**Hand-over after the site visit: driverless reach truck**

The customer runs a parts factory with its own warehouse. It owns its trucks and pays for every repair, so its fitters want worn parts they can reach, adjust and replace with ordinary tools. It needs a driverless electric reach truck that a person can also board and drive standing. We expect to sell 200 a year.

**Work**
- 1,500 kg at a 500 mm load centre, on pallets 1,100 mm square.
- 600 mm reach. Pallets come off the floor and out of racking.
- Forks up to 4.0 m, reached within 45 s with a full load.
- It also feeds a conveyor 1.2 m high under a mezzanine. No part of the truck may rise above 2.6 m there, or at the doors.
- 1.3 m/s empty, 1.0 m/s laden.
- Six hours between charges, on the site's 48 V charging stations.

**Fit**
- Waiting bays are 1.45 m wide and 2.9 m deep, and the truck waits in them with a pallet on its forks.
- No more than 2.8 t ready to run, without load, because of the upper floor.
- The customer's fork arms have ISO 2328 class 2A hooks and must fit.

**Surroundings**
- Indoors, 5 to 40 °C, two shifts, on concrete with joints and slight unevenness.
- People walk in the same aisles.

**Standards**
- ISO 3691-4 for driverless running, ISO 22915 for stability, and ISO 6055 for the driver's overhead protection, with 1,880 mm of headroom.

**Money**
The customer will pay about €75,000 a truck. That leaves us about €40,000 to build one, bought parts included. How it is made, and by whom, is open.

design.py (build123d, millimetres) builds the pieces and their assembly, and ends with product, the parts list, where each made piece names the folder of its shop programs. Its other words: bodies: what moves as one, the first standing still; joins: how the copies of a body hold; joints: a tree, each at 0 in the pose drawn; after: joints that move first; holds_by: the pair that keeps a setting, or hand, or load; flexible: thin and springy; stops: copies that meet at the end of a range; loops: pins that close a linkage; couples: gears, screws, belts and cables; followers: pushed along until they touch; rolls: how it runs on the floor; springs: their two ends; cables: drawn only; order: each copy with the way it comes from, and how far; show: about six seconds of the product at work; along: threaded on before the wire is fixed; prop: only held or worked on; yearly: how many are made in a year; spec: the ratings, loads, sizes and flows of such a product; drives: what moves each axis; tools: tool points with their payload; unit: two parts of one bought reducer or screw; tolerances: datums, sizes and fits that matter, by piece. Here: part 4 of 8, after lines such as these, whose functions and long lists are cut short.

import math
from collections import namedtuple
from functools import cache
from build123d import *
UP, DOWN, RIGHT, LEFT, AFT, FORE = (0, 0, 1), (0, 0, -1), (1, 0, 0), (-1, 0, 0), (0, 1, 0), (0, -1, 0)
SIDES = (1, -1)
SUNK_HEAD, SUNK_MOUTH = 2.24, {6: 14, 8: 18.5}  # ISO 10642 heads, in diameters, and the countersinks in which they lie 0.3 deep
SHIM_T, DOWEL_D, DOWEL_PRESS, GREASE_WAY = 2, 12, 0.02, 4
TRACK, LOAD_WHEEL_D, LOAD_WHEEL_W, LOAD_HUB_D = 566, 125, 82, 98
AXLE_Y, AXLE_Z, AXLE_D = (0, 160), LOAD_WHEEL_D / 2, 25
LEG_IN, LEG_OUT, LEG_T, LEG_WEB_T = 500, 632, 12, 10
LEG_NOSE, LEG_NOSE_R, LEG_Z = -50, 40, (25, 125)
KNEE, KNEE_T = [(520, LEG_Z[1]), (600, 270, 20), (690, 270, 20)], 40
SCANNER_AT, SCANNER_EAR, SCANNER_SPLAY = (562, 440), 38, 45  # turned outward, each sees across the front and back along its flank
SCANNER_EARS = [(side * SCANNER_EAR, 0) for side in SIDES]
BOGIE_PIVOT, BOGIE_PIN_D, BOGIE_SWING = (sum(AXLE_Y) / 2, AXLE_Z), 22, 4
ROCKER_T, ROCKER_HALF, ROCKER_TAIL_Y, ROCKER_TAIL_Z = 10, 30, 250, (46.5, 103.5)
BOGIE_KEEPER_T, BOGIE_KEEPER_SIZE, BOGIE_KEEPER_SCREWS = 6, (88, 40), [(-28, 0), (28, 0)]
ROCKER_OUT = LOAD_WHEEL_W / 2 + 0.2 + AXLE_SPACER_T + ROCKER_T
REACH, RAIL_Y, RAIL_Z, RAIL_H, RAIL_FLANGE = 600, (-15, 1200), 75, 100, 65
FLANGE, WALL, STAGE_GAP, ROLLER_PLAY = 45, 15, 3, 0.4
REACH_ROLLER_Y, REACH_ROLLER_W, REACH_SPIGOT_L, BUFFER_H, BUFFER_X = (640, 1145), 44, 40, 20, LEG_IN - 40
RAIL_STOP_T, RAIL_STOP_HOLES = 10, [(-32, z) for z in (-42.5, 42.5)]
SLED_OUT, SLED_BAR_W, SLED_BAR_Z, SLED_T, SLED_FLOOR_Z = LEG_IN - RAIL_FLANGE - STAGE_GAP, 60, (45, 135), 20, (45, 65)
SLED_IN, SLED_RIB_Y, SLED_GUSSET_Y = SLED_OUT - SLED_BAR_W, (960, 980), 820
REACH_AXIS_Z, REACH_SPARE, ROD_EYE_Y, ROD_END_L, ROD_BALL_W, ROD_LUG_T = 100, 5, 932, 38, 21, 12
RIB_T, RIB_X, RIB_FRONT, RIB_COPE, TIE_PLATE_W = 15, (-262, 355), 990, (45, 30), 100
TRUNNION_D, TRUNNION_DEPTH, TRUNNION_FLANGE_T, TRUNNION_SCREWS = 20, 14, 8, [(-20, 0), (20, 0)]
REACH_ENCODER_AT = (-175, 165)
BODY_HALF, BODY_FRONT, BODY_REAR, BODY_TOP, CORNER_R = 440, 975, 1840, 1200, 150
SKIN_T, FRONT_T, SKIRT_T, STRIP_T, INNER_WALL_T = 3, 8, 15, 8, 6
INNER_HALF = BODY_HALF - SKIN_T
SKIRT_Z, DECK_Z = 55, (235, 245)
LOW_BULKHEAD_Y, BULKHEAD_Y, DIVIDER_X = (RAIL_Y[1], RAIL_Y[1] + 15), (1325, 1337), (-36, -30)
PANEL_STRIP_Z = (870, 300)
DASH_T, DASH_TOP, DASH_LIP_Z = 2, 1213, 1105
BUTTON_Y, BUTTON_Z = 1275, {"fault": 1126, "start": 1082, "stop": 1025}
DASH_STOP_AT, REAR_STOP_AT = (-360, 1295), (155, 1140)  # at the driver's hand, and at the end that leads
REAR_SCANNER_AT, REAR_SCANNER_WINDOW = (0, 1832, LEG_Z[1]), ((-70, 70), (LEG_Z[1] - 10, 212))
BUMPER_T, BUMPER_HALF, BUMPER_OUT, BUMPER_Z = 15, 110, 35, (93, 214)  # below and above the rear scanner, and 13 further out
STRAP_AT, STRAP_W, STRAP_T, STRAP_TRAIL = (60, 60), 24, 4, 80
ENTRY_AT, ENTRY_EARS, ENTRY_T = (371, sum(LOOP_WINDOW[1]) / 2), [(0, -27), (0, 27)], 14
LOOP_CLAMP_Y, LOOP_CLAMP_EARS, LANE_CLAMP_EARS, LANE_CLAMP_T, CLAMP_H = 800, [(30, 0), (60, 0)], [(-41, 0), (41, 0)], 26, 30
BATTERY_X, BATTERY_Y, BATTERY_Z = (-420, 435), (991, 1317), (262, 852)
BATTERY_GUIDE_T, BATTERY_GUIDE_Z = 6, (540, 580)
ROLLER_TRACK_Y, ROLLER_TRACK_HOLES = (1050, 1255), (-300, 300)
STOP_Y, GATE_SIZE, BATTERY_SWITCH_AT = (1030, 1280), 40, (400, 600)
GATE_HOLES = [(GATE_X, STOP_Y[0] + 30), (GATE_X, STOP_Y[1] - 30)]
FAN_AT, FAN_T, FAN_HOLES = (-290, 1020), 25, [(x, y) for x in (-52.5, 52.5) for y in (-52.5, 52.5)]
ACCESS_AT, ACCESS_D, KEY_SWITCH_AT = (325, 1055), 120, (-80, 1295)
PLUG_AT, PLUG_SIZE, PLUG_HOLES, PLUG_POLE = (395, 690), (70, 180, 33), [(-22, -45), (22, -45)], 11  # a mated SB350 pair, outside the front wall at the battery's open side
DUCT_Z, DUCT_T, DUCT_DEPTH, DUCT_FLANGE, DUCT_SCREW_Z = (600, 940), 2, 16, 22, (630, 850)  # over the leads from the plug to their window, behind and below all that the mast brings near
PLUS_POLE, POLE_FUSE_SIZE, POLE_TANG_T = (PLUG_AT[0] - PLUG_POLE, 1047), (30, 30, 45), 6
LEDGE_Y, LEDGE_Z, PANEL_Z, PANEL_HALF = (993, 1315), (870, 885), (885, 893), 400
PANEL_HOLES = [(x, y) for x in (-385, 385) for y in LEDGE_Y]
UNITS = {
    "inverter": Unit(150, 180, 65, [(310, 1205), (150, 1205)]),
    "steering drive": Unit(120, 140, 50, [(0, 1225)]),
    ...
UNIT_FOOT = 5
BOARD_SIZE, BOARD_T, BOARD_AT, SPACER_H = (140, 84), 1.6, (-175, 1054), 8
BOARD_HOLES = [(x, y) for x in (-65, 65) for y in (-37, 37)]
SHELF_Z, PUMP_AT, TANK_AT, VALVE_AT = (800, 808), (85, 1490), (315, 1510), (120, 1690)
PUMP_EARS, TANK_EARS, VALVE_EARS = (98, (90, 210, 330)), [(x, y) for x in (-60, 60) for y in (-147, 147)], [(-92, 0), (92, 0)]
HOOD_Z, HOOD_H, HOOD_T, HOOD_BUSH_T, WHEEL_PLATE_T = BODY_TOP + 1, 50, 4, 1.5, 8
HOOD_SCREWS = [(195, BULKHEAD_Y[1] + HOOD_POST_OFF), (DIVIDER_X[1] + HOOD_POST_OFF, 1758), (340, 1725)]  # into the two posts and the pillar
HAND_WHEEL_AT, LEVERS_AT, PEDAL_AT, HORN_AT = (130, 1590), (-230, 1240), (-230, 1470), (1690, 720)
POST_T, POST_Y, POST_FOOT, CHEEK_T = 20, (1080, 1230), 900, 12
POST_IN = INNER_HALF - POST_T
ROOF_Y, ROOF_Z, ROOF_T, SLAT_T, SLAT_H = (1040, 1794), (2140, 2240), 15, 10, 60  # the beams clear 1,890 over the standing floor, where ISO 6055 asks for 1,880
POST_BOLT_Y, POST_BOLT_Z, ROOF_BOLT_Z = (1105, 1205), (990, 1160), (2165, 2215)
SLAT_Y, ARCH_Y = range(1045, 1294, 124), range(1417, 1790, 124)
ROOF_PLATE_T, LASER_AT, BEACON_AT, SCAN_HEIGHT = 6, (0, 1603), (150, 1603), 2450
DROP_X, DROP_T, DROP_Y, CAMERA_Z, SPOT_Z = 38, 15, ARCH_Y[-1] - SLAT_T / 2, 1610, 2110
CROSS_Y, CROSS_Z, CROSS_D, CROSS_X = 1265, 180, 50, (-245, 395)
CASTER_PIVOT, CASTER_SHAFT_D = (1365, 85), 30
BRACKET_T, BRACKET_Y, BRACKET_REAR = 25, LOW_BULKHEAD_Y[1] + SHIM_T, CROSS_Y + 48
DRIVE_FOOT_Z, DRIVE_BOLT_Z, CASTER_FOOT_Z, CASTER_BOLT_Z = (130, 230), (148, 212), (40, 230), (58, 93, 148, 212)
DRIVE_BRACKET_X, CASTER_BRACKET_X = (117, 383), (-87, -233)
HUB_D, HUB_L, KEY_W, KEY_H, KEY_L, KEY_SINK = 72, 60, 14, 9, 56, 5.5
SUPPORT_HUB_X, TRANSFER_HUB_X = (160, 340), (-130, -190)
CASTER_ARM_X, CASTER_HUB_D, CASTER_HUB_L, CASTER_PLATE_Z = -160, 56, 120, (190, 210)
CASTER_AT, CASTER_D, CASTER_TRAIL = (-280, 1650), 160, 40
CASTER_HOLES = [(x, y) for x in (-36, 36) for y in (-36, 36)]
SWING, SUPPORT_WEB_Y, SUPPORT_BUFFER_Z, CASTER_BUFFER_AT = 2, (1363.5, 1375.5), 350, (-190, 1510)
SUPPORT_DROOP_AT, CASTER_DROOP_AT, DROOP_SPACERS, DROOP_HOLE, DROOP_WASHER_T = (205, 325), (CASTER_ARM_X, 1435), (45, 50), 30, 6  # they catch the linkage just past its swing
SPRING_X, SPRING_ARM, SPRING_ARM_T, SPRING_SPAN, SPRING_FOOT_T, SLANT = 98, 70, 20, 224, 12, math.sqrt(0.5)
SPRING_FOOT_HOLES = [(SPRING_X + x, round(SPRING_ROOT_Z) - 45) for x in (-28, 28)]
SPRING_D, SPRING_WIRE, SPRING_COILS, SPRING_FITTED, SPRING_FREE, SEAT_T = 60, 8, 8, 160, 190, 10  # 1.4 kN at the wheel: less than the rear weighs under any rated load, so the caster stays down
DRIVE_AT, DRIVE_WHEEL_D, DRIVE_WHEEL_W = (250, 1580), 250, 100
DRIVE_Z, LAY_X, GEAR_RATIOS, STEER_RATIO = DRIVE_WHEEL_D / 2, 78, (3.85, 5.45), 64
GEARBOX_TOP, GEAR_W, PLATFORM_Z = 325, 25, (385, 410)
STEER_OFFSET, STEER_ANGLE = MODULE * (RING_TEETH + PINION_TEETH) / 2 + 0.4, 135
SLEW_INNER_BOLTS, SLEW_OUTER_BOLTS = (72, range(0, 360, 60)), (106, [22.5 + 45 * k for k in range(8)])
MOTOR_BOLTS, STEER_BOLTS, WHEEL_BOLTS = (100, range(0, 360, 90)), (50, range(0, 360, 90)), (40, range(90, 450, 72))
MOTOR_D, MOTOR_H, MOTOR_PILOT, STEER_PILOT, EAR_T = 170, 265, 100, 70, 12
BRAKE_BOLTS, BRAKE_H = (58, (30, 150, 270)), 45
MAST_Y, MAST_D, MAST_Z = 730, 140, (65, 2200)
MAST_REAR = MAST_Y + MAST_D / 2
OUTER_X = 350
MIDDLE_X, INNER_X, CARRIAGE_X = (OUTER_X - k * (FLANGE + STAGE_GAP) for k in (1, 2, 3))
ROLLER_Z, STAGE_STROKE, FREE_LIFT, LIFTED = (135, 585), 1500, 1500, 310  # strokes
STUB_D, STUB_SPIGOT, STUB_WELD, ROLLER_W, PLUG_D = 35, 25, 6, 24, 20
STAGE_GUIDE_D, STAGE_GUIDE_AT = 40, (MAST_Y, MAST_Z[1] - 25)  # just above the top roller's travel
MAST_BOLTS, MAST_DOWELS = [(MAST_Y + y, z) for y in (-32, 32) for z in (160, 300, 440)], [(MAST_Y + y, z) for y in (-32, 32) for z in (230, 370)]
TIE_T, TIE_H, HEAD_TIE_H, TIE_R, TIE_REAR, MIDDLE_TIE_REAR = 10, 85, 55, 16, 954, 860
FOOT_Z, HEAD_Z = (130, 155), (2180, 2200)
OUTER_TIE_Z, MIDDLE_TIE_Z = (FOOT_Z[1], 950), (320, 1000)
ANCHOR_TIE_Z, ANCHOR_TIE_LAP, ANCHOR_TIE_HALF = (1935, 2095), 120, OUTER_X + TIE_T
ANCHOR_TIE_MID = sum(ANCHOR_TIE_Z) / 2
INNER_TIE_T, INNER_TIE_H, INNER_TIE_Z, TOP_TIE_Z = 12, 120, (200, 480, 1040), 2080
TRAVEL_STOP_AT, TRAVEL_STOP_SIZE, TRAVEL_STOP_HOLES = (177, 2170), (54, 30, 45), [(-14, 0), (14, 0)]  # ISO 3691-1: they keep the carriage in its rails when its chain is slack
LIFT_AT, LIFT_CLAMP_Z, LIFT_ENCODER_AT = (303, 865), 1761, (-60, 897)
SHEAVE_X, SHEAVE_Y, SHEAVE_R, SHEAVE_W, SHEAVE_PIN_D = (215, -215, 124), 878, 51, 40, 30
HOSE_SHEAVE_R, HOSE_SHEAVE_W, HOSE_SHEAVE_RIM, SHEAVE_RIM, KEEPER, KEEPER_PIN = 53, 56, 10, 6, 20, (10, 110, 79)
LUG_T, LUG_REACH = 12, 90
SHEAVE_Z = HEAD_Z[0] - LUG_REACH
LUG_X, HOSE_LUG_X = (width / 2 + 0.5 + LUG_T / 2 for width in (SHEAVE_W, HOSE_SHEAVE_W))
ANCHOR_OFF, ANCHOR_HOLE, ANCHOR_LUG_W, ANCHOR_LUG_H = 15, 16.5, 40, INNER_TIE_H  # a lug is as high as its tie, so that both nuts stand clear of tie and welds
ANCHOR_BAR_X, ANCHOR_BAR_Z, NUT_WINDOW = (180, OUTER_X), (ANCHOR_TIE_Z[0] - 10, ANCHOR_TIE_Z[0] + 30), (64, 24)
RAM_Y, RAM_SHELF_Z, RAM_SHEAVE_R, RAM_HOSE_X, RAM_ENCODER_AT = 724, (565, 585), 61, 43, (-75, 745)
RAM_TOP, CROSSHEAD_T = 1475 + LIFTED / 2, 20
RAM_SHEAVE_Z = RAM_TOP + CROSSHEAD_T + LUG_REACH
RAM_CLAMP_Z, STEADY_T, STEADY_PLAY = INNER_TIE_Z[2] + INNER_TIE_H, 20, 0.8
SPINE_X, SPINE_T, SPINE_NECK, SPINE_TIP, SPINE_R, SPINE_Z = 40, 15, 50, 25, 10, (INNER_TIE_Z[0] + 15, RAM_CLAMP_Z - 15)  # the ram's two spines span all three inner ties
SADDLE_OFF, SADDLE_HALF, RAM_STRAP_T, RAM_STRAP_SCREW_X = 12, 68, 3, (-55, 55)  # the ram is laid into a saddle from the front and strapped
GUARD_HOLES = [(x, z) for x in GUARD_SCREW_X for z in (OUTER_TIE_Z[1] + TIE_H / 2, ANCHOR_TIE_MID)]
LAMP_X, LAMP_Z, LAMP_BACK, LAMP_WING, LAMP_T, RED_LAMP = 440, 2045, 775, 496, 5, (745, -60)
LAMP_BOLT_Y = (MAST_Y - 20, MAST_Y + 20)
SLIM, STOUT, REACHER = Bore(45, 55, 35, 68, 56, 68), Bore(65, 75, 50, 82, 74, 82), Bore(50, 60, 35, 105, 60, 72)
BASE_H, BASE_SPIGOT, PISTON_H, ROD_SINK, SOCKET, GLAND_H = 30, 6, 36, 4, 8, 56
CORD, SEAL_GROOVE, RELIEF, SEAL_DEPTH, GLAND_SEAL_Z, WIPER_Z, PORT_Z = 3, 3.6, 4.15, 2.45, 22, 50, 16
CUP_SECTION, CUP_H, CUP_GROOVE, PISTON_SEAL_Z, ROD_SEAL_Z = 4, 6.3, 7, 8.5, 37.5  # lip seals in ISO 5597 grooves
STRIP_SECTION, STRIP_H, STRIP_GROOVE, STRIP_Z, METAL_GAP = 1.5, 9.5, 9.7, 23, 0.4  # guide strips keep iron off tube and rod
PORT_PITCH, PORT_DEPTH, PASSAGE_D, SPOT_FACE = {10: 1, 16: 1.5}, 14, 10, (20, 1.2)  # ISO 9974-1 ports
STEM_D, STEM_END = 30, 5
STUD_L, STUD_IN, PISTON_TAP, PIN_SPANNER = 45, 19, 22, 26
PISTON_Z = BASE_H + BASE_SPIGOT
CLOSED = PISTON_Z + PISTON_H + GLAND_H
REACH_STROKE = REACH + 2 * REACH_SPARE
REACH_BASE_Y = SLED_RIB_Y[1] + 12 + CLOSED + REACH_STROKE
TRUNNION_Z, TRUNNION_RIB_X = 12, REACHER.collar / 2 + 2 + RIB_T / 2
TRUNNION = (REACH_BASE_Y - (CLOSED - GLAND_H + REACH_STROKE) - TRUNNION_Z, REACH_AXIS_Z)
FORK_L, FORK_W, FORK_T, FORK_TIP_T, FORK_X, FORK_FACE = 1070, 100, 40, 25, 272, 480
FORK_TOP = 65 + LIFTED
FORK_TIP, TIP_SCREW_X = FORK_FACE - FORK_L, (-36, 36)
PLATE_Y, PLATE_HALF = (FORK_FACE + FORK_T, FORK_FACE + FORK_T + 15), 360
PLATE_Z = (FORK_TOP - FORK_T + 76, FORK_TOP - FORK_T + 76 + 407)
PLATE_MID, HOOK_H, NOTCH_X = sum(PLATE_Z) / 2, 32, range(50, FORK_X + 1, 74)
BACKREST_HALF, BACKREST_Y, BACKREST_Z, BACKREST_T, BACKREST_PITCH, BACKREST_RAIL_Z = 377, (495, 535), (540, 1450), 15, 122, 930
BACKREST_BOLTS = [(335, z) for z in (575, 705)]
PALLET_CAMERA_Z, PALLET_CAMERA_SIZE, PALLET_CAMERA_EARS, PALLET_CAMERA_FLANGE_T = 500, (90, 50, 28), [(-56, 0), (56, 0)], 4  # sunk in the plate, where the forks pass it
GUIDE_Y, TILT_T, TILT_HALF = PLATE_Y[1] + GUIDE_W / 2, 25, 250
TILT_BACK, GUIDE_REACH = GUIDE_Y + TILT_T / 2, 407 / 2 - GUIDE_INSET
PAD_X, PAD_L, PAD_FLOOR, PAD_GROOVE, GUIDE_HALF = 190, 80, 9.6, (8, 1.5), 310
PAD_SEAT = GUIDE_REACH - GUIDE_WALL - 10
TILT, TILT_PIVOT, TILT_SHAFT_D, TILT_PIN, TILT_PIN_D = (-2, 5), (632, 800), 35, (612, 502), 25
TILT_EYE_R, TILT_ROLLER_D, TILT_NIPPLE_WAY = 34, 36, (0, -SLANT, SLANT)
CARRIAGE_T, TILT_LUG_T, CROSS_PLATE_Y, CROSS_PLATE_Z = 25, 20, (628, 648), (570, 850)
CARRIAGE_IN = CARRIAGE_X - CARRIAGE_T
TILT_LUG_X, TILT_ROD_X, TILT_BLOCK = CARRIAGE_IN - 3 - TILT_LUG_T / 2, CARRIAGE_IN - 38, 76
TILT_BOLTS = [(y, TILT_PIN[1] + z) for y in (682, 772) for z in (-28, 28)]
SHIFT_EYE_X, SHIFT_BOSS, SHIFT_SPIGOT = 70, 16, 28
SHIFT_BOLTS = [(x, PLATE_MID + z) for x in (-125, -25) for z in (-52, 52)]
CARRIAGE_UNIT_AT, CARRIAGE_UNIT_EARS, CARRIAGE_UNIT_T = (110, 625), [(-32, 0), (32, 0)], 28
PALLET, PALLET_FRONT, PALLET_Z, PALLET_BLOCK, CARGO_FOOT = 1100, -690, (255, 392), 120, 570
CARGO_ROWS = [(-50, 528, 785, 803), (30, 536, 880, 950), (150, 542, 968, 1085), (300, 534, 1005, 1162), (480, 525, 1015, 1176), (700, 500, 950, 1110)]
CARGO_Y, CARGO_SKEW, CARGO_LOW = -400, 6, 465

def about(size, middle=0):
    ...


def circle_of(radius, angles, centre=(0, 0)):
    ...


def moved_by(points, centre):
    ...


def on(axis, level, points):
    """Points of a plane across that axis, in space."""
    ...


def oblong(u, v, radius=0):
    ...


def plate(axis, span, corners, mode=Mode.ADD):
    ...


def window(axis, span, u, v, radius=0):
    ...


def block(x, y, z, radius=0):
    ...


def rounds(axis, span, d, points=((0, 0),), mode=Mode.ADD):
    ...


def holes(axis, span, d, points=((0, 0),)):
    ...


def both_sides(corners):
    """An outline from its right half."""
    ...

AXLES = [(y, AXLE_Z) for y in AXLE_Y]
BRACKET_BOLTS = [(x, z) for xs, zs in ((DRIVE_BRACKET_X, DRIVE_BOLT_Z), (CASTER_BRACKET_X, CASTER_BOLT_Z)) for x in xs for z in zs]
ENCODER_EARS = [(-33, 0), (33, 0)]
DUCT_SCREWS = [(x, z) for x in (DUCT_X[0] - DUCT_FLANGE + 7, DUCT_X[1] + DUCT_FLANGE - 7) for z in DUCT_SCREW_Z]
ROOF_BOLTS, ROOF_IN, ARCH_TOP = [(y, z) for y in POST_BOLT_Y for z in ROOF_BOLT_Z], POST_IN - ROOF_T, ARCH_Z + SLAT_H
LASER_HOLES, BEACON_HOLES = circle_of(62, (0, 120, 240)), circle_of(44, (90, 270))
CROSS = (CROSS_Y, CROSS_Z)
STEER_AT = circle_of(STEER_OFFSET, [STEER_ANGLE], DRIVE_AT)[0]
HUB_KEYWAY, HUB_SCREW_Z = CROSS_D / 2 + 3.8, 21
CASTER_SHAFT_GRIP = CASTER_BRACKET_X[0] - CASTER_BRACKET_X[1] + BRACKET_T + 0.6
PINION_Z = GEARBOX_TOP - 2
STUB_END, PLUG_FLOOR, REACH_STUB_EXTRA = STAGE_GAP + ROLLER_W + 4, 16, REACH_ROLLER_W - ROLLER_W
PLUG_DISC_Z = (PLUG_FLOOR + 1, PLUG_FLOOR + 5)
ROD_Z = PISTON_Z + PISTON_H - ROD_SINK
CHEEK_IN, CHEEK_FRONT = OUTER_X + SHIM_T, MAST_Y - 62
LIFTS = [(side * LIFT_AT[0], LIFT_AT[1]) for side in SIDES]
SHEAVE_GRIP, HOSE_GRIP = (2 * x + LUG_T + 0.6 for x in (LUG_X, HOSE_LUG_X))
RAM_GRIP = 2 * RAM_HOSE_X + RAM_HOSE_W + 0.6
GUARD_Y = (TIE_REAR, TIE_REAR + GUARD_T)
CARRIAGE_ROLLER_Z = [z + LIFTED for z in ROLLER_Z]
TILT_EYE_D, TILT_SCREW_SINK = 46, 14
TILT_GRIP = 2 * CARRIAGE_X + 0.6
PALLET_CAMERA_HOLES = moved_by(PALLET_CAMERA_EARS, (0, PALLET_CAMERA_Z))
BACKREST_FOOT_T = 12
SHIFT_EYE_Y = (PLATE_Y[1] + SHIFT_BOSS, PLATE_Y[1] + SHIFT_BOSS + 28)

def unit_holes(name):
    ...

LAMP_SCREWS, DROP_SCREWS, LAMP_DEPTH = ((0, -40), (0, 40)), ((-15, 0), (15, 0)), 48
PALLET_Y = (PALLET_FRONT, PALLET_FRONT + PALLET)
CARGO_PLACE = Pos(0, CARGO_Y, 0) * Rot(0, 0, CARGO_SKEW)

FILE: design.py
@cache
def make_pallet():
    bay, floor = PALLET / 2 - PALLET_BLOCK, PALLET_Z[0] + 22
    with BuildPart() as pallet:
        block(about(PALLET), PALLET_Y, PALLET_Z)
        window("y", PALLET_Y, about(2 * bay), (floor, FORK_TOP))
        window("x", about(PALLET), about(2 * bay - 120, sum(PALLET_Y) / 2), (floor, FORK_TOP))
        window("z", (PALLET_Z[0], floor), about(2 * bay), about(2 * bay - 120, sum(PALLET_Y) / 2))
        for y in range(PALLET_FRONT + 130, PALLET_Y[1] - 60, 140):
            window("x", about(PALLET), about(24, y), (PALLET_Z[1] - 8, PALLET_Z[1]))
        with Locations(CARGO_PLACE), Locations((0, 0, PALLET_Z[1] - 8)):  # stands
            with Locations((-408, 0), (408, 0)):
                Box(56, 70, CARGO_FOOT - PALLET_Z[1] + 8, align=(Align.CENTER, Align.CENTER, Align.MIN))
            with Locations((0, 620)):
                Box(140, 100, CARGO_LOW - PALLET_Z[1] + 8, align=(Align.CENTER, Align.CENTER, Align.MIN))
    return pallet.part


@cache
def make_cargo():
    """A cast counterweight that lies on its back."""
    under, ledge = CARGO_LOW - 1, [(440, CARGO_FOOT), (378, CARGO_FOOT)]
    with BuildPart() as casting:
        for y, half, shoulder, crown in CARGO_ROWS:
            with BuildSketch(Plane.XZ.offset(-y)):
                with BuildLine():
                    side = [(half - 25, CARGO_LOW), (half, 745), (half - 40, shoulder)]
                    Polyline(*[(-u, v) for u, v in side[::-1]], *side)
                    ThreePointArc(side[-1], (0, crown), (-side[-1][0], shoulder))
                make_face()
        loft()
        front, rear = CARGO_ROWS[0][0] - 1, CARGO_ROWS[-1][0] + 1
        plate("y", (front, 200), both_sides([(440, under), *ledge, (378, 598), (342, 598, 10), (328, 762, 18), (215, 762), (195, 750), (95, 750), (85, 733, 8)]), Mode.SUBTRACT)
        for hand in SIDES:
            arch = [(440, under), *ledge, (372, 690, 50), (290, 690, 60), (185, 535, 40), (90, 490, 30), (72, under)]
            plate("y", (199, rear), [(hand * c[0], *c[1:]) for c in arch], Mode.SUBTRACT)
        plate("y", (199, 420), both_sides([(300, under), (300, 680), (205, 680, 20), (120, 605, 60), (70, 522, 50)]), Mode.SUBTRACT)
        for hand in SIDES:
            plate("y", (-18, 60), oblong(about(132, hand * 284), (842, 915), 28))
            holes("y", (-30, 110), 58, [(hand * 284, 878)])
            rounds("y", (92, 200), 76, [(hand * 230, 1026)])
            holes("y", (92, 130), 16, [(hand * 230, 1036)])
    return casting.part


# ---------------------------------------------------------------- places

def at(point, way=UP, x_way=None):
    """A piece's origin at that point and its z that way; a screw's head lies that way."""
    return Location(Plane(origin=point, z_dir=way, x_dir=x_way or (AFT if way[0] else RIGHT)))


def at_all(axis, level, points, way):
    return [at(point, way) for point in on(axis, level, points)]


def pair(x, y=0, z=0):
    return [Pos(side * x, y, z) for side in SIDES]


def outward(x, points):
    """On both sides of the truck, with z pointing away from the middle."""
    return [at((side * x, y, z), (side, 0, 0)) for side in SIDES for y, z in points]


def inward(x, points):
    return [place * OVER for place in outward(x, points)]


def along(places, *heights, turn=Rot()):
    return [place * Pos(0, 0, z) * turn for place in places for z in heights]


def both_ends(places, z):
    return [place * turn * Pos(0, 0, z) for place in places for turn in (Rot(), OVER)]


def within(places, points, z, turn=Rot()):
    return [place * Pos(u, v, z) * turn for place in places for u, v in points]


def sunk(places, d):
    """Countersunk screws, just below the faces at these places."""
    return along(places, (SUNK_HEAD * d - SUNK_MOUTH[d]) / 2)


def rails(x):
    return [Pos(x, MAST_Y, 0), Pos(-x, MAST_Y, 0) * Rot(0, 0, 180)]


HERE, OVER, MIRRORED = Pos(), Rot(180, 0, 0), Rot(0, 180, 0)
LOAD_WHEELS = outward(TRACK, AXLES)
BOGIES, BOGIE_KEEPERS = outward(TRACK, [BOGIE_PIVOT]), outward(LEG_OUT, [BOGIE_PIVOT])
RAILS = [Pos(LEG_IN, 0, RAIL_Z), Pos(-LEG_IN, 0, RAIL_Z) * MIRRORED]
STUBS = [*outward(MIDDLE_X, [(MAST_Y, z) for z in ROLLER_Z]), *outward(INNER_X, [(MAST_Y, z) for z in ROLLER_Z]), *outward(CARRIAGE_X, [(MAST_Y, z) for z in CARRIAGE_ROLLER_Z])]
REACH_STUBS = outward(SLED_OUT, [(y, RAIL_Z) for y in REACH_ROLLER_Y])
STUB_ENDS = [*STUBS, *along(REACH_STUBS, REACH_STUB_EXTRA)]
STAGE_GUIDES = [*outward(OUTER_X - WALL, [STAGE_GUIDE_AT]), *outward(MIDDLE_X - WALL, [STAGE_GUIDE_AT])]
ROCKER_X = [side * TRACK + off * (ROCKER_OUT - ROCKER_T / 2) for side in SIDES for off in SIDES]
DROOP_STOPS = [at((SUPPORT_DROOP_AT[0], BULKHEAD_Y[1], SUPPORT_DROOP_AT[1]), AFT), at((*CASTER_DROOP_AT, DECK_Z[0]), DOWN)]
DROOP_ENDS = [place * Pos(0, 0, length) for place, length in zip(DROOP_STOPS, DROOP_SPACERS)]
SCANNERS = [*[place * Rot(0, 0, side * SCANNER_SPLAY) for side, place in zip(SIDES, pair(*SCANNER_AT, LEG_Z[1]))], Pos(REAR_SCANNER_AT) * Rot(0, 0, 180)]
SHAFT_HUBS = [at((x, *CROSS), RIGHT, UP) for x in SUPPORT_HUB_X + TRANSFER_HUB_X]
CASTER_HUB = at((CASTER_ARM_X, *CASTER_PIVOT), RIGHT)
CASTER = Pos(*CASTER_AT, 0)
CASTER_AXLE = (CASTER_AT[0], CASTER_AT[1] + CASTER_TRAIL, CASTER_D / 2)
SPRING_WAY = (0, -SLANT, SLANT)
SPRING = at((SPRING_X, BULKHEAD_Y[1] + SPRING_FOOT_T + (SPRING_ARM + SPRING_SPAN) * SLANT, PLATFORM_Z[1] + SPRING_ARM * SLANT), SPRING_WAY)
SPRING_Z = (SPRING_ARM_T / 2 + SEAT_T, SPRING_ARM_T / 2 + SEAT_T + SPRING_FITTED)
DRIVE, DRIVE_WHEEL = Pos(*DRIVE_AT, 0), at((*DRIVE_AT, DRIVE_Z), RIGHT)

MOTOR, SLEW = Pos(*DRIVE_AT, PLATFORM_Z[1]), Pos(*DRIVE_AT, GEARBOX_TOP + GEAR_W)
STEER_MOTOR, PINION_TURN = Pos(*STEER_AT, PLATFORM_Z[1]), Rot(0, 0, STEER_ANGLE + 180)
PINION = Pos(*STEER_AT, PINION_Z) * PINION_TURN
LIFT_BASES, REACH_BASE, RAM_BASE = [at((*p, FOOT_Z[1]), UP, AFT) for p in LIFTS], at((0, REACH_BASE_Y, REACH_AXIS_Z), FORE, UP), Pos(0, RAM_Y, RAM_SHELF_Z[1])
LIFT_HEADS, REACH_HEAD, RAM_HEAD = along(LIFT_BASES, CLOSED - GLAND_H + STAGE_STROKE), REACH_BASE * Pos(0, 0, CLOSED - GLAND_H + REACH_STROKE), RAM_BASE * Pos(0, 0, CLOSED - GLAND_H + FREE_LIFT / 2)
LIFT_PISTONS, REACH_PISTON, RAM_PISTON = along(LIFT_BASES, PISTON_Z), REACH_BASE * Pos(0, 0, PISTON_Z + REACH_SPARE), RAM_BASE * Pos(0, 0, PISTON_Z + LIFTED / 2)
UNDER_SHELVES = [*along(LIFT_BASES, FOOT_Z[0] - FOOT_Z[1], turn=OVER), *along([RAM_BASE], RAM_SHELF_Z[0] - RAM_SHELF_Z[1], turn=OVER)]
TRUNNIONS, ROD_END = outward(TRUNNION_RIB_X + RIB_T / 2, [TRUNNION]), at((0, ROD_EYE_Y + ROD_END_L, REACH_AXIS_Z), FORE, UP)
ROD_LUG_OUT = ROD_BALL_W / 2 + 0.1 + ROD_LUG_T
SHEAVES, RAM_SHEAVE = [at((x, SHEAVE_Y, SHEAVE_Z), RIGHT) for x in SHEAVE_X], at((0, RAM_Y, RAM_SHEAVE_Z), RIGHT)
TRAVEL_STOPS = [at((side * TRAVEL_STOP_AT[0], MAST_REAR, TRAVEL_STOP_AT[1]), FORE) for side in SIDES]
ANCHOR_LUGS = [*pair(SHEAVE_X[0], SHEAVE_Y - SHEAVE_R, INNER_TIE_Z[0]), Pos(0, RAM_Y - RAM_SHEAVE_R, CROSS_PLATE_Z[0]), Pos(0, RAM_Y + RAM_SHEAVE_R, INNER_TIE_Z[2])]
TOP_ANCHORS = pair(SHEAVE_X[0], SHEAVE_Y + SHEAVE_R, ANCHOR_BAR_Z[0])
ENCODERS = [at((REACH_ENCODER_AT[0], LOW_BULKHEAD_Y[0], REACH_ENCODER_AT[1]), FORE), Pos(*LIFT_ENCODER_AT, FOOT_Z[1]), at((*RAM_ENCODER_AT, RAM_SHELF_Z[1]), UP, AFT)]
LOOP_CLAMP = at((OUTER_X, LOOP_CLAMP_Y, OUTER_TIE_Z[1] + TIE_H / 2), RIGHT)
LANE_CLAMPS = [at((SHEAVE_X[2], TIE_REAR - TIE_T, ANCHOR_TIE_MID), FORE), at((SHEAVE_X[2], MAST_REAR + INNER_TIE_T, INNER_TIE_Z[1] + CLAMP_H / 2), AFT)]
ENTRY, FAN = at_all("y", BODY_FRONT + FRONT_T, [ENTRY_AT, FAN_AT], AFT)
PISTONS, PLUG = [*LIFT_PISTONS, REACH_PISTON, RAM_PISTON], at((PLUG_AT[0], BODY_FRONT, PLUG_AT[1]), FORE)
LAMPS = [at((side * LAMP_X, LAMP_BACK, LAMP_Z), FORE) for side in SIDES]
POLE_FUSE = Pos(*PLUS_POLE, BATTERY_Z[1] - 45)
TILT_SHAFT, TILT_PIN_AT = at((0, *TILT_PIVOT), RIGHT), at((0, *TILT_PIN), RIGHT)
TILT_ROLLERS = outward(TILT_LUG_X - TILT_LUG_T / 2 - 0.2, [TILT_PIN])
GUIDES = [Pos(0, GUIDE_Y, PLATE_MID) * turn * Pos(0, 0, GUIDE_REACH) for turn in (HERE, OVER)]
NIPPLES = [*[at((x, CROSS_Y, DRIVE_FOOT_Z[0]), DOWN) for x in DRIVE_BRACKET_X], *[at((x, BRACKET_REAR, CROSS_Z), AFT) for x in CASTER_BRACKET_X], CASTER_HUB * at((CASTER_HUB_D / 2 - 0.05, 0, 0), RIGHT),
           *along([at((side * TILT_LUG_X, *TILT_PIVOT), TILT_NIPPLE_WAY) for side in SIDES], TILT_EYE_R), *within(GUIDES, [(side * PAD_X, 0) for side in SIDES], 0)]
CARRIAGE_UNITS = [at((side * CARRIAGE_UNIT_AT[0], CROSS_PLATE_Y[1], CARRIAGE_UNIT_AT[1]), AFT) for side in SIDES]
TIP_SENSORS = pair(FORK_X, FORK_TIP, FORK_TOP - FORK_TIP_T / 2)
PUMP, TANK, VALVES = Pos(*PUMP_AT, SHELF_Z[1] + BUFFER_H), Pos(*TANK_AT, SHELF_Z[1]), Pos(*VALVE_AT, SHELF_Z[1])
HOOD_TOP, ROOF_TOP, KEY_SWITCH = HOOD_Z + HOOD_H, ARCH_TOP + ROOF_PLATE_T, Pos(*KEY_SWITCH_AT, DASH_TOP)
BUTTONS = {name: at((BODY_HALF, BUTTON_Y, z), RIGHT) for name, z in BUTTON_Z.items()}
STOP_BUTTONS = [*outward(BODY_HALF, [(BUTTON_Y, BUTTON_Z["stop"])]), *at_all("y", BODY_REAR, [REAR_STOP_AT], AFT), Pos(*DASH_STOP_AT, DASH_TOP)]
UNITS_AT = {name: [Pos(*place, PANEL_Z[1]) for place in unit.places] for name, unit in UNITS.items()}

PLACES = {
    "Leg plate": pair(LEG_IN + LEG_T / 2),
    "Leg cheek right": [HERE],
    "Leg cheek left": [HERE],
    "Leg web": [Pos(0, 0, z) * turn for turn in (HERE, MIRRORED) for z in (LEG_Z[0] + LEG_WEB_T / 2, LEG_Z[1] - LEG_WEB_T / 2)],
    "Leg knee": pair(LEG_IN + LEG_T + KNEE_T / 2),
    "Reach rail": RAILS,
    "Lower bulkhead": [HERE],
    "Tie plate": [HERE],
    "Frame rib": [Pos(x, 0, 0) for x in RIB_X],
    "Trunnion rib": pair(TRUNNION_RIB_X),
    "Skirt": [HERE],
    "Scanner shelf": [HERE],
    "Scanner bumper": [Pos(REAR_SCANNER_AT[0], BODY_REAR, z) for z in BUMPER_Z],
    "Deck": [HERE],
    "Bulkhead": [HERE],
    "Front wall": [HERE],
    "Pillar strip": pair(INNER_HALF - STRIP_T / 2),
    "Panel strip": [*pair(INNER_HALF - STRIP_T / 2, 0, PANEL_STRIP_Z[0]), Pos(STRIP_T / 2 - INNER_HALF, 0, PANEL_STRIP_Z[1])],
    "Divider": [HERE],
    "Operator wall": [HERE],
    "Post cheek": pair(POST_IN - CHEEK_T / 2),
    "Ledge": [Pos(0, y, 0) for y in LEDGE_Y],
    "Battery stop": [HERE],
    "Battery guide": [Pos(0, BODY_FRONT + FRONT_T + BATTERY_GUIDE_T / 2, 0), Pos(0, BULKHEAD_Y[0] - BATTERY_GUIDE_T / 2, 0)],
    "Pump shelf": [HERE],
    "Hood pillar": at_all("z", SHELF_Z[1], HOOD_SCREWS[2:], UP),
    "Hood post": [Pos(HOOD_SCREWS[0][0], BULKHEAD_Y[1], 0), Pos(DIVIDER_X[1], HOOD_SCREWS[1][1], 0) * Rot(0, 0, -90)],
    "Load wheel": LOAD_WHEELS,
    "Load wheel hub": LOAD_WHEELS,
    "Wheel bearing outer": both_ends(LOAD_WHEELS, LOAD_WHEEL_W / 2 - 15),
    "Wheel bearing inner": both_ends(LOAD_WHEELS, LOAD_WHEEL_W / 2 - 15),
    "Axle spacer": both_ends(LOAD_WHEELS, LOAD_WHEEL_W / 2 + 0.1),
    "Load axle": LOAD_WHEELS,
    "Axle set screw": [at((x, y, AXLE_Z + 0.01 - AXLE_D / 2 - 16), DOWN) for x in ROCKER_X for y in AXLE_Y],
    "Rocker": [Pos(x, 0, 0) for x in ROCKER_X],
    "Rocker bush": [at((x - ROCKER_T / 2, *BOGIE_PIVOT), RIGHT) for x in ROCKER_X],
    "Bogie pin": BOGIES,
    "Bogie set screw": [at((side * (LEG_OUT - LEG_T / 2), BOGIE_PIVOT[0], AXLE_Z + 0.01 - BOGIE_PIN_D / 2 - 25), DOWN) for side in SIDES],
    "Bogie keeper": BOGIE_KEEPERS,
    "Bogie keeper screw": sunk(within(BOGIE_KEEPERS, BOGIE_KEEPER_SCREWS, BOGIE_KEEPER_T), 6),
    "Cross shaft": [at((0, *CROSS), RIGHT, AFT)],
    "Drive bracket": [Pos(x, 0, 0) for x in DRIVE_BRACKET_X],
    "Caster bracket": [Pos(x, 0, 0) for x in CASTER_BRACKET_X],
    "Cross shaft bush": [at((x - BRACKET_T / 2, *CROSS), RIGHT, way) for xs, way in ((DRIVE_BRACKET_X, DOWN), (CASTER_BRACKET_X, AFT)) for x in xs],
    "Bracket shim": [Pos(x, 0, 0) for x in DRIVE_BRACKET_X],
    "Caster shim": [Pos(x, 0, 0) for x in CASTER_BRACKET_X],
    "Bracket screw": at_all("y", LOW_BULKHEAD_Y[0], BRACKET_BOLTS, FORE),
    "Grease nipple": NIPPLES,
    "Hub key": [at((x, CROSS_Y + side * (CROSS_D / 2 - KEY_SINK), CROSS_Z), (0, side, 0)) for side in SIDES for x in SUPPORT_HUB_X + TRANSFER_HUB_X],
    "Shaft hub": SHAFT_HUBS,
    "Hub set screw": [hub * at((0.025 - CROSS_D / 2 - 10, 0, HUB_SCREW_Z), LEFT) for hub in SHAFT_HUBS],
    "Support cheek": [Pos(x, 0, 0) for x in SUPPORT_HUB_X],
    "Support web": [HERE],
    "Drive platform": [HERE],
    "Transfer arm": [Pos(x, 0, 0) for x in TRANSFER_HUB_X],
    "Caster hub": [CASTER_HUB],
    "Caster cheek": [Pos(CASTER_ARM_X + side * 45, 0, 0) for side in SIDES],
    "Contact plate": [HERE],
    "Caster plate": [HERE],
    "Caster bush": both_ends([CASTER_HUB], CASTER_HUB_L / 2 - 31),
    "Caster shaft": [CASTER_HUB],
    "Caster shaft ring": both_ends([CASTER_HUB], CASTER_SHAFT_GRIP / 2 + 0.05),
    "Caster mount": [CASTER],
    "Caster swivel": [CASTER],
    "Caster wheels": [at(CASTER_AXLE, RIGHT)],
    "Caster screw": within([CASTER], CASTER_HOLES, CASTER_PLATE_Z[1]),
    "Spring arm": [SPRING, SPRING * Pos(0, 0, SPRING_SPAN) * MIRRORED],
    "Spring foot": [HERE],
    "Spring foot screw": at_all("y", BULKHEAD_Y[1] + SPRING_FOOT_T, SPRING_FOOT_HOLES, AFT),
    "Spring seat": [SPRING * Pos(0, 0, SPRING_Z[0] - SEAT_T), SPRING * Pos(0, 0, SPRING_Z[1] + SEAT_T) * OVER],
    "Seat pin": along([SPRING], 15.5),
    "Drive spring": along([SPRING], SPRING_Z[0]),
    "Adjusting bolt": along([SPRING], SPRING_Z[1] + SEAT_T - 6 + 70),
    "Adjusting nut": along([SPRING], SPRING_SPAN + SPRING_ARM_T / 2),
    "Buffer": [*at_all("y", RAIL_Y[0], [(side * BUFFER_X, RAIL_Z) for side in SIDES], AFT), *at_all("y", RAIL_Y[1], [(side * BUFFER_X, RAIL_Z) for side in SIDES], FORE),
               at((DRIVE_AT[0], BULKHEAD_Y[1], SUPPORT_BUFFER_Z), AFT), at((*CASTER_BUFFER_AT, DECK_Z[0]), DOWN)],
    "Droop spacer short": DROOP_STOPS[:1],
    "Droop spacer long": DROOP_STOPS[1:],
    "Droop washer": DROOP_ENDS,
    "Droop screw": along(DROOP_ENDS, DROOP_WASHER_T),
    "Gearbox": [DRIVE],
    "Input pinion": [DRIVE],
    "Lay shaft": [DRIVE * Pos(LAY_X, 0, 0)],
    "Wheel shaft": [DRIVE_WHEEL],
    "Drive wheel": [DRIVE_WHEEL],
    "Wheel screw": within([DRIVE_WHEEL], circle_of(*WHEEL_BOLTS), 5, OVER),
    "Ring gear": along([DRIVE], GEARBOX_TOP),
    "Slewing inner": [SLEW],
    "Slewing outer": [SLEW],
    "Pilot ring": [Pos(*DRIVE_AT, PLATFORM_Z[0])],
    "Slewing inner screw": within([SLEW], circle_of(*SLEW_INNER_BOLTS), 18),
    "Slewing outer screw": within([MOTOR], circle_of(*SLEW_OUTER_BOLTS), 0),
    "Traction motor": [MOTOR],
    "Traction rotor": [MOTOR],
    "Motor screw": within([MOTOR], circle_of(*MOTOR_BOLTS), EAR_T),
    "Brake": along([MOTOR], MOTOR_H),
    "Brake screw": within([MOTOR], circle_of(*BRAKE_BOLTS), MOTOR_H + BRAKE_H),
    "Steering motor": [STEER_MOTOR],
    "Steering rotor": [STEER_MOTOR],
    "Steering shaft": [STEER_MOTOR * PINION_TURN],
    "Steer pinion": [PINION],
    "Pinion washer": along([PINION], -3),
    "Pinion screw, thread lock": along([PINION], -3, turn=OVER),
    "Steering motor screw": within([STEER_MOTOR], circle_of(*STEER_BOLTS), EAR_T),
    "Lift barrel": along(LIFT_BASES, BASE_H),
    "Reach barrel": along([REACH_BASE], BASE_H),
    "Ram barrel": along([RAM_BASE], BASE_H),
    "Cylinder base": LIFT_BASES,
    "Cylinder collar": LIFT_HEADS,
    "Cylinder gland": LIFT_HEADS,
    "Cylinder piston": LIFT_PISTONS,
    "Cylinder piston seal": along(LIFT_PISTONS, PISTON_SEAL_Z),
    "Cylinder gland seal": along(LIFT_HEADS, GLAND_SEAL_Z),
    "Cylinder rod seal": along(LIFT_HEADS, ROD_SEAL_Z),
    "Cylinder wiper": along(LIFT_HEADS, WIPER_Z - CORD / 2),
    "Cylinder piston guide": along(LIFT_PISTONS, STRIP_Z),
    "Cylinder rod guide": along(LIFT_HEADS, STRIP_Z),
    "Ram base": [RAM_BASE],
    "Ram collar": [RAM_HEAD],
    "Ram gland": [RAM_HEAD],
    "Ram piston": [RAM_PISTON],
    "Ram piston seal": along([RAM_PISTON], PISTON_SEAL_Z),
    "Ram gland seal": along([RAM_HEAD], GLAND_SEAL_Z),
    "Ram rod seal": along([RAM_HEAD], ROD_SEAL_Z),
    "Ram wiper": along([RAM_HEAD], WIPER_Z - CORD / 2),
    "Ram piston guide": along([RAM_PISTON], STRIP_Z),
    "Ram rod guide": along([RAM_HEAD], STRIP_Z),
    "Reach base": [REACH_BASE],
    "Reach collar": [REACH_HEAD],
    "Reach gland": [REACH_HEAD],
    "Reach piston": [REACH_PISTON],
    "Reach piston seal": along([REACH_PISTON], PISTON_SEAL_Z),
    "Reach gland seal": along([REACH_HEAD], GLAND_SEAL_Z),
    "Reach rod seal": along([REACH_HEAD], ROD_SEAL_Z),
    "Reach wiper": along([REACH_HEAD], WIPER_Z - CORD / 2),
    "Reach piston guide": along([REACH_PISTON], STRIP_Z),
    "Reach rod guide": along([REACH_HEAD], STRIP_Z),
    "Trunnion pin": TRUNNIONS,
    "Trunnion screw": within(TRUNNIONS, TRUNNION_SCREWS, TRUNNION_FLANGE_T),
    "Rod end": [ROD_END],
    "Rod end nut": [ROD_END],
    "Rod end screw": [at((ROD_LUG_OUT, ROD_EYE_Y, REACH_AXIS_Z), RIGHT)],
    "Rod end screw nut": [at((-ROD_LUG_OUT, ROD_EYE_Y, REACH_AXIS_Z), LEFT)],
    "Lift rod": along(LIFT_BASES, ROD_Z),
    "Reach rod": along([REACH_PISTON], PISTON_H - ROD_SINK),
    "Ram rod": along([RAM_PISTON], PISTON_H - ROD_SINK),
    "Piston screw": along(PISTONS, PISTON_H - ROD_SINK - STUD_IN),
    "Rod screw": [*at_all("z", HEAD_Z[1], LIFTS, UP), Pos(0, RAM_Y, RAM_TOP + CROSSHEAD_T)],
    "Stem ring": along(UNDER_SHELVES, 0.35),
    "Burst valve": along(UNDER_SHELVES, STEM_END),
    "Base fitting": [REACH_BASE * OVER],
    "Collar fitting": [REACH_HEAD * at((REACHER.collar / 2 - SPOT_FACE[1], 0, PORT_Z / 2), RIGHT)],
    "Breather": [head * at((size.collar / 2, 0, PORT_Z / 2), RIGHT) for head, size in zip([*LIFT_HEADS, RAM_HEAD], (SLIM, SLIM, STOUT))],
    "Sled floor": [HERE],
    "Sled side": pair(SLED_OUT - SLED_BAR_W / 2),
    "Sled rib": [HERE],
    "Sled cheek": pair(CHEEK_IN + SLED_T / 2),
    "Sled gusset": [Pos(0, SLED_GUSSET_Y, 0) * turn for turn in (HERE, Rot(0, 0, 180))],
    "Rod lug": pair(ROD_LUG_OUT - ROD_LUG_T / 2),
    "Roller stub": STUBS,
    "Reach stub": REACH_STUBS,
    "Reach roller": along(REACH_STUBS, STAGE_GAP),
    "Mast roller": along(STUBS, STAGE_GAP),
    "Roller ring": along(STUB_ENDS, STAGE_GAP + ROLLER_W + 0.05),
    "Wear plug": STUB_ENDS,
    "Plug disc": STUB_ENDS,
    "Plug screw": along(STUB_ENDS, PLUG_DISC_Z[0] - 30, turn=OVER),
    "Rail stop": RAILS,
    "Rail stop screw": [rail * at((x, RAIL_Y[0] - RAIL_STOP_T, z), FORE) for rail in RAILS for x, z in RAIL_STOP_HOLES],
    "Outer channel": rails(OUTER_X),
    "Outer tie": along([HERE], *OUTER_TIE_Z),
    "Anchor tie": [HERE],
    "Anchor bar": [Pos(0, SHEAVE_Y + SHEAVE_R, sum(ANCHOR_BAR_Z) / 2) * turn for turn in (HERE, MIRRORED)],
    "Mast foot": [HERE],
    "Cylinder steady": [Pos(0, 0, LIFT_CLAMP_Z) * turn for turn in (HERE, MIRRORED)],
    "Mast screw": outward(SLED_IN + 3, MAST_BOLTS),
    "Mast washer": outward(SLED_IN, MAST_BOLTS),
    "Mast shim": pair(OUTER_X + SHIM_T / 2),
    "Mast dowel": outward(SLED_IN - 35, MAST_DOWELS),
    "Stage channel": rails(MIDDLE_X) + rails(INNER_X),
    "Stage guide": STAGE_GUIDES,
    "Guide shim": STAGE_GUIDES,
    "Stage guide screw": sunk(along(STAGE_GUIDES, WALL), 8),
    "Middle tie": along([HERE], *MIDDLE_TIE_Z),
    "Head tie": along([HERE], HEAD_Z[0] - HEAD_TIE_H),
    "Mast head": [HERE],
    "Inner tie": along([HERE], *INNER_TIE_Z),
    "Top tie": along([HERE], TOP_TIE_Z),
    "Travel stop": TRAVEL_STOPS,
    "Travel stop screw": within(TRAVEL_STOPS, TRAVEL_STOP_HOLES, TRAVEL_STOP_SIZE[1]),
    "Stage stop": [HERE],
    "Anchor lug": ANCHOR_LUGS,
    "Chain anchor": TOP_ANCHORS,
    "Long chain anchor": ANCHOR_LUGS,
    "Anchor lock nut": [*along(TOP_ANCHORS, ANCHOR_BAR_Z[1] - ANCHOR_BAR_Z[0]), *along(ANCHOR_LUGS[:3], ANCHOR_LUG_H), *along(ANCHOR_LUGS[3:], ANCHOR_LUG_H + STEADY_T)],
    "Anchor nut": along(TOP_ANCHORS + ANCHOR_LUGS, 0, turn=OVER),
    "Sheave lug": [Pos(sheave.position) * Pos(side * off, 0, 0) for sheave, off in zip(SHEAVES, (LUG_X, LUG_X, HOSE_LUG_X)) for side in SIDES],
    "Keeper bar": [Pos(sheave.position) * Pos(0, 0, LUG_REACH) for sheave in SHEAVES],
    "Chain sheave": SHEAVES[:2],
    "Hose sheave": SHEAVES[2:],
    "Sheave pin": SHEAVES[:2],
    "Hose sheave pin": SHEAVES[2:],
    "Sheave ring": both_ends(SHEAVES[:2], SHEAVE_GRIP / 2 + 0.05) + both_ends(SHEAVES[2:], HOSE_GRIP / 2 + 0.05) + both_ends([RAM_SHEAVE], RAM_GRIP / 2 + 0.05),
    "Ram shelf": [HERE],
    "Ram spine": pair(SPINE_X),
    "Ram steady": [HERE],
    "Ram strap": [Pos(0, RAM_Y, RAM_CLAMP_Z + STEADY_T / 2)],
    "Ram strap screw": at_all("y", RAM_Y + SADDLE_OFF - RAM_STRAP_T, [(x, RAM_CLAMP_Z + STEADY_T / 2) for x in RAM_STRAP_SCREW_X], FORE),
    "Crosshead": [Pos(0, RAM_Y, RAM_TOP)],
    "Crosshead lug": pair(LUG_X, RAM_Y, RAM_SHEAVE_Z),
    "Crosshead sheave": [RAM_SHEAVE],
    "Crosshead hose sheave": along([RAM_SHEAVE], RAM_HOSE_X, -RAM_HOSE_X),
    "Crosshead pin": [RAM_SHEAVE],
    "Keeper pin": [Pos(0, 0, KEEPER_PIN[2]) * RAM_SHEAVE],
    "Guard frame": [HERE],
    "Guard mesh": [HERE],
    "Guard screw, thread lock": at_all("y", GUARD_Y[1], GUARD_HOLES, AFT),
    "Loop clamp": [LOOP_CLAMP],
    "Loop clamp screw": within([LOOP_CLAMP], LOOP_CLAMP_EARS, 6),
    "Lane clamp": LANE_CLAMPS,
    "Lane clamp screw": within(LANE_CLAMPS, LANE_CLAMP_EARS, LANE_CLAMP_T),
    "Lamp bracket": [Pos(0, 0, LAMP_Z) * turn for turn in (HERE, MIRRORED)],
    "Lamp bracket screw, thread lock": outward(ANCHOR_TIE_HALF + LAMP_T, [(y, LAMP_Z) for y in LAMP_BOLT_Y]),
    "Work lamp": LAMPS,
    "Lamp lens": LAMPS,
    "Lamp screw, thread lock": within(LAMPS, LAMP_SCREWS, -LAMP_T, OVER),
    "Red lamp": [at((LAMP_WING, RED_LAMP[0], LAMP_Z + RED_LAMP[1]), RIGHT)],
    "Wire encoder": ENCODERS,
    "Encoder screw": within(ENCODERS, ENCODER_EARS, 4),
    "Roller plate": pair(CARRIAGE_X - CARRIAGE_T / 2),
    "Carriage tie": along([HERE], *CROSS_PLATE_Z),
    "Tilt cylinder": pair(TILT_ROD_X),
    "Tilt rod": pair(TILT_ROD_X),
    "Tilt cylinder screw": inward(CARRIAGE_IN - TILT_BLOCK + TILT_SCREW_SINK, TILT_BOLTS),
    "Tilt shaft": [TILT_SHAFT],
    "Tilt shaft ring": both_ends([TILT_SHAFT], TILT_GRIP / 2 + 0.05),
    "Tilt pin": [TILT_PIN_AT],
    "Tilt pin screw": [at((side * TILT_ROD_X, TILT_PIN[0], TILT_PIN[1] + 0.025 - TILT_PIN_D / 2 - 10), DOWN) for side in SIDES],
    "Tilt roller": TILT_ROLLERS,
    "Tilt roller bush": along(TILT_ROLLERS, -1),
    "Carriage valve": CARRIAGE_UNITS[:1],
    "Junction box": CARRIAGE_UNITS[1:],
    "Carriage unit screw": within(CARRIAGE_UNITS, CARRIAGE_UNIT_EARS, CARRIAGE_UNIT_T - 8),
    "Tilt plate": [HERE],
    "Tilt lug": pair(TILT_LUG_X),
    "Tilt bush": [at((side * (TILT_LUG_X + TILT_LUG_T / 2), *TILT_PIVOT), (side, 0, 0), TILT_NIPPLE_WAY) for side in SIDES],
    "Slide pad": [Pos(x, GUIDE_Y, PLATE_MID) * turn * Pos(0, 0, PAD_SEAT) for turn in (HERE, OVER) for x in (PAD_X, -PAD_X)],
    "Shift cylinder": [HERE],
    "Shift rod": [HERE],
    "Shift cylinder screw": at_all("y", TILT_BACK + 12, SHIFT_BOLTS, AFT),
    "Shift eye screw": [at((SHIFT_EYE_X, SHIFT_EYE_Y[1], PLATE_MID), AFT)],
    "Fork plate": [HERE],
    "Shift guide": GUIDES,
    "Shift boss": [at((SHIFT_EYE_X, PLATE_Y[1], PLATE_MID), AFT)],
    "Fork": pair(FORK_X),
    "Fork lock": pair(FORK_X, sum(PLATE_Y) / 2, PLATE_Z[1] + HOOK_H),
    "Tip sensor": TIP_SENSORS,
    "Tip sensor screw": [tip * at((x, -12, 0), FORE) for tip in TIP_SENSORS for x in TIP_SCREW_X],
    "Pallet camera": [at((0, PLATE_Y[1], PALLET_CAMERA_Z), FORE)],
    "Pallet camera screw": at_all("y", PLATE_Y[1] + PALLET_CAMERA_FLANGE_T, PALLET_CAMERA_HOLES, AFT),
    "Backrest hoop": [HERE],
    "Backrest rail": [HERE],

    "Backrest bar": [Pos(k * BACKREST_PITCH, 0, 0) for k in range(-2, 3)],
    "Backrest foot": [Pos(0, PLATE_Y[1] + BACKREST_FOOT_T / 2, 0) * turn for turn in (HERE, Rot(0, 0, 180))],
    "Backrest screw, thread lock": at_all("y", PLATE_Y[1] + BACKREST_FOOT_T, [(side * x, z) for side in SIDES for x, z in BACKREST_BOLTS], AFT),
    "Rubber mount": at_all("z", SHELF_Z[1], circle_of(*PUMP_EARS, PUMP_AT), UP),
    "Pump motor": [PUMP],
    "Gear pump": [PUMP],
    "Pump screw": within([PUMP], [(-36, 0), (36, 0)], -14, OVER),
    "Pump motor screw": within([PUMP], circle_of(*PUMP_EARS), EAR_T),
    "Oil tank": [TANK],
    "Tank screw": within([TANK], TANK_EARS, 6),
    "Valve bank": [VALVES],
    "Valve screw": within([VALVES], VALVE_EARS, 10),
    "Horn": [at((DIVIDER_X[1], *HORN_AT), RIGHT)],
    "Controller panel": [HERE],
    "Controller panel screw": at_all("z", PANEL_Z[1], PANEL_HOLES, UP),
    "Inverter": UNITS_AT["inverter"],
    "Steering drive": UNITS_AT["steering drive"],
    "Safety controller": UNITS_AT["safety controller"],
    "Navigation computer": UNITS_AT["computer"],
    "Vehicle controller": UNITS_AT["vehicle controller"],
    "Network switch": UNITS_AT["switch"],
    "Bus terminal": UNITS_AT["bus terminal"],
    "Converter": UNITS_AT["converter"],
    "Circuit breakers": UNITS_AT["breakers"],
    "Valve relay": UNITS_AT["relay"],
    "Contactor": UNITS_AT["contactor"],
    "Main fuse": UNITS_AT["fuse"],
    "Battery plug": [PLUG],
    "Battery plug screw": within([PLUG], PLUG_HOLES, PLUG_SIZE[2]),
    "Lead duct": [HERE],
    "Lead duct screw, thread lock": at_all("y", BODY_FRONT - DUCT_T, DUCT_SCREWS, FORE),
    "Unit screw": [place for name in UNITS for place in within(UNITS_AT[name], unit_holes(name), UNIT_FOOT)],
    "Fan": [FAN],
    "Fan screw": within([FAN], FAN_HOLES, FAN_T),
    "Cable entry": [ENTRY],
    "Cable entry screw": within([ENTRY], ENTRY_EARS, ENTRY_T),
    "Board spacer": at_all("z", PANEL_Z[1], moved_by(BOARD_HOLES, BOARD_AT), UP),
    "Valve driver board": [Pos(*BOARD_AT, PANEL_Z[1] + SPACER_H)],
    "Board screw": at_all("z", PANEL_Z[1] + SPACER_H + BOARD_T, moved_by(BOARD_HOLES, BOARD_AT), UP),
    "Roller track": [Pos(0, y, DECK_Z[1]) for y in ROLLER_TRACK_Y],
    "Roller track screw, thread lock": at_all("z", DECK_Z[1] + 4, [(x, y) for y in ROLLER_TRACK_Y for x in ROLLER_TRACK_HOLES], UP),
    "Battery": [HERE],
    "Battery fuse": [POLE_FUSE],
    "Pole screw": along([POLE_FUSE], POLE_TANG_T),
    "Battery gate": [HERE],
    "Gate screw": at_all("z", DECK_Z[1] + GATE_SIZE, GATE_HOLES, UP),
    "Proximity switch": at_all("y", BULKHEAD_Y[1], [BATTERY_SWITCH_AT], AFT),
    "Safety scanner": SCANNERS,
    "Scanner window": SCANNERS,
    "Scanner screw": within(SCANNERS, SCANNER_EARS, 5),
    "Earthing strap": [Pos(STRAP_AT[0], LOW_BULKHEAD_Y[1], STRAP_AT[1])],
    "Strap screw": [at((STRAP_AT[0], LOW_BULKHEAD_Y[1] + STRAP_T, STRAP_AT[1]), AFT)],
    "Guard post right": [Pos(INNER_HALF - POST_T / 2, 0, 0)],
    "Guard post left": [Pos(POST_T / 2 - INNER_HALF, 0, 0)],
    "Post screw": inward(POST_IN - CHEEK_T, [(y, z) for y in POST_BOLT_Y for z in POST_BOLT_Z]),
    "Roof beam": pair(POST_IN - ROOF_T / 2),
    "Roof slat": [Pos(0, y, 0) for y in SLAT_Y],
    "Roof arch": [Pos(0, y, 0) for y in ARCH_Y],
    "Roof plate": [HERE],
    "Drop bar": [HERE],
    "Roof screw": inward(ROOF_IN, ROOF_BOLTS),
    "Navigation laser": [Pos(*LASER_AT, ROOF_TOP)],
    "Laser window": [Pos(*LASER_AT, ROOF_TOP)],
    "Beacon": [Pos(*BEACON_AT, ROOF_TOP)],
    "Roof unit screw": at_all("z", ROOF_TOP + 6, moved_by(LASER_HOLES, LASER_AT) + moved_by(BEACON_HOLES, BEACON_AT), UP),
    "Rear camera": [at((DROP_X, DROP_Y, CAMERA_Z), AFT)],
    "Blue spot": [at((DROP_X, DROP_Y, SPOT_Z), AFT)],
    "Drop bar screw": at_all("y", DROP_Y - DROP_T, [(DROP_X + x, z) for z in (CAMERA_Z, SPOT_Z) for x, _ in DROP_SCREWS], FORE),
    "Terminal bracket": [HERE],
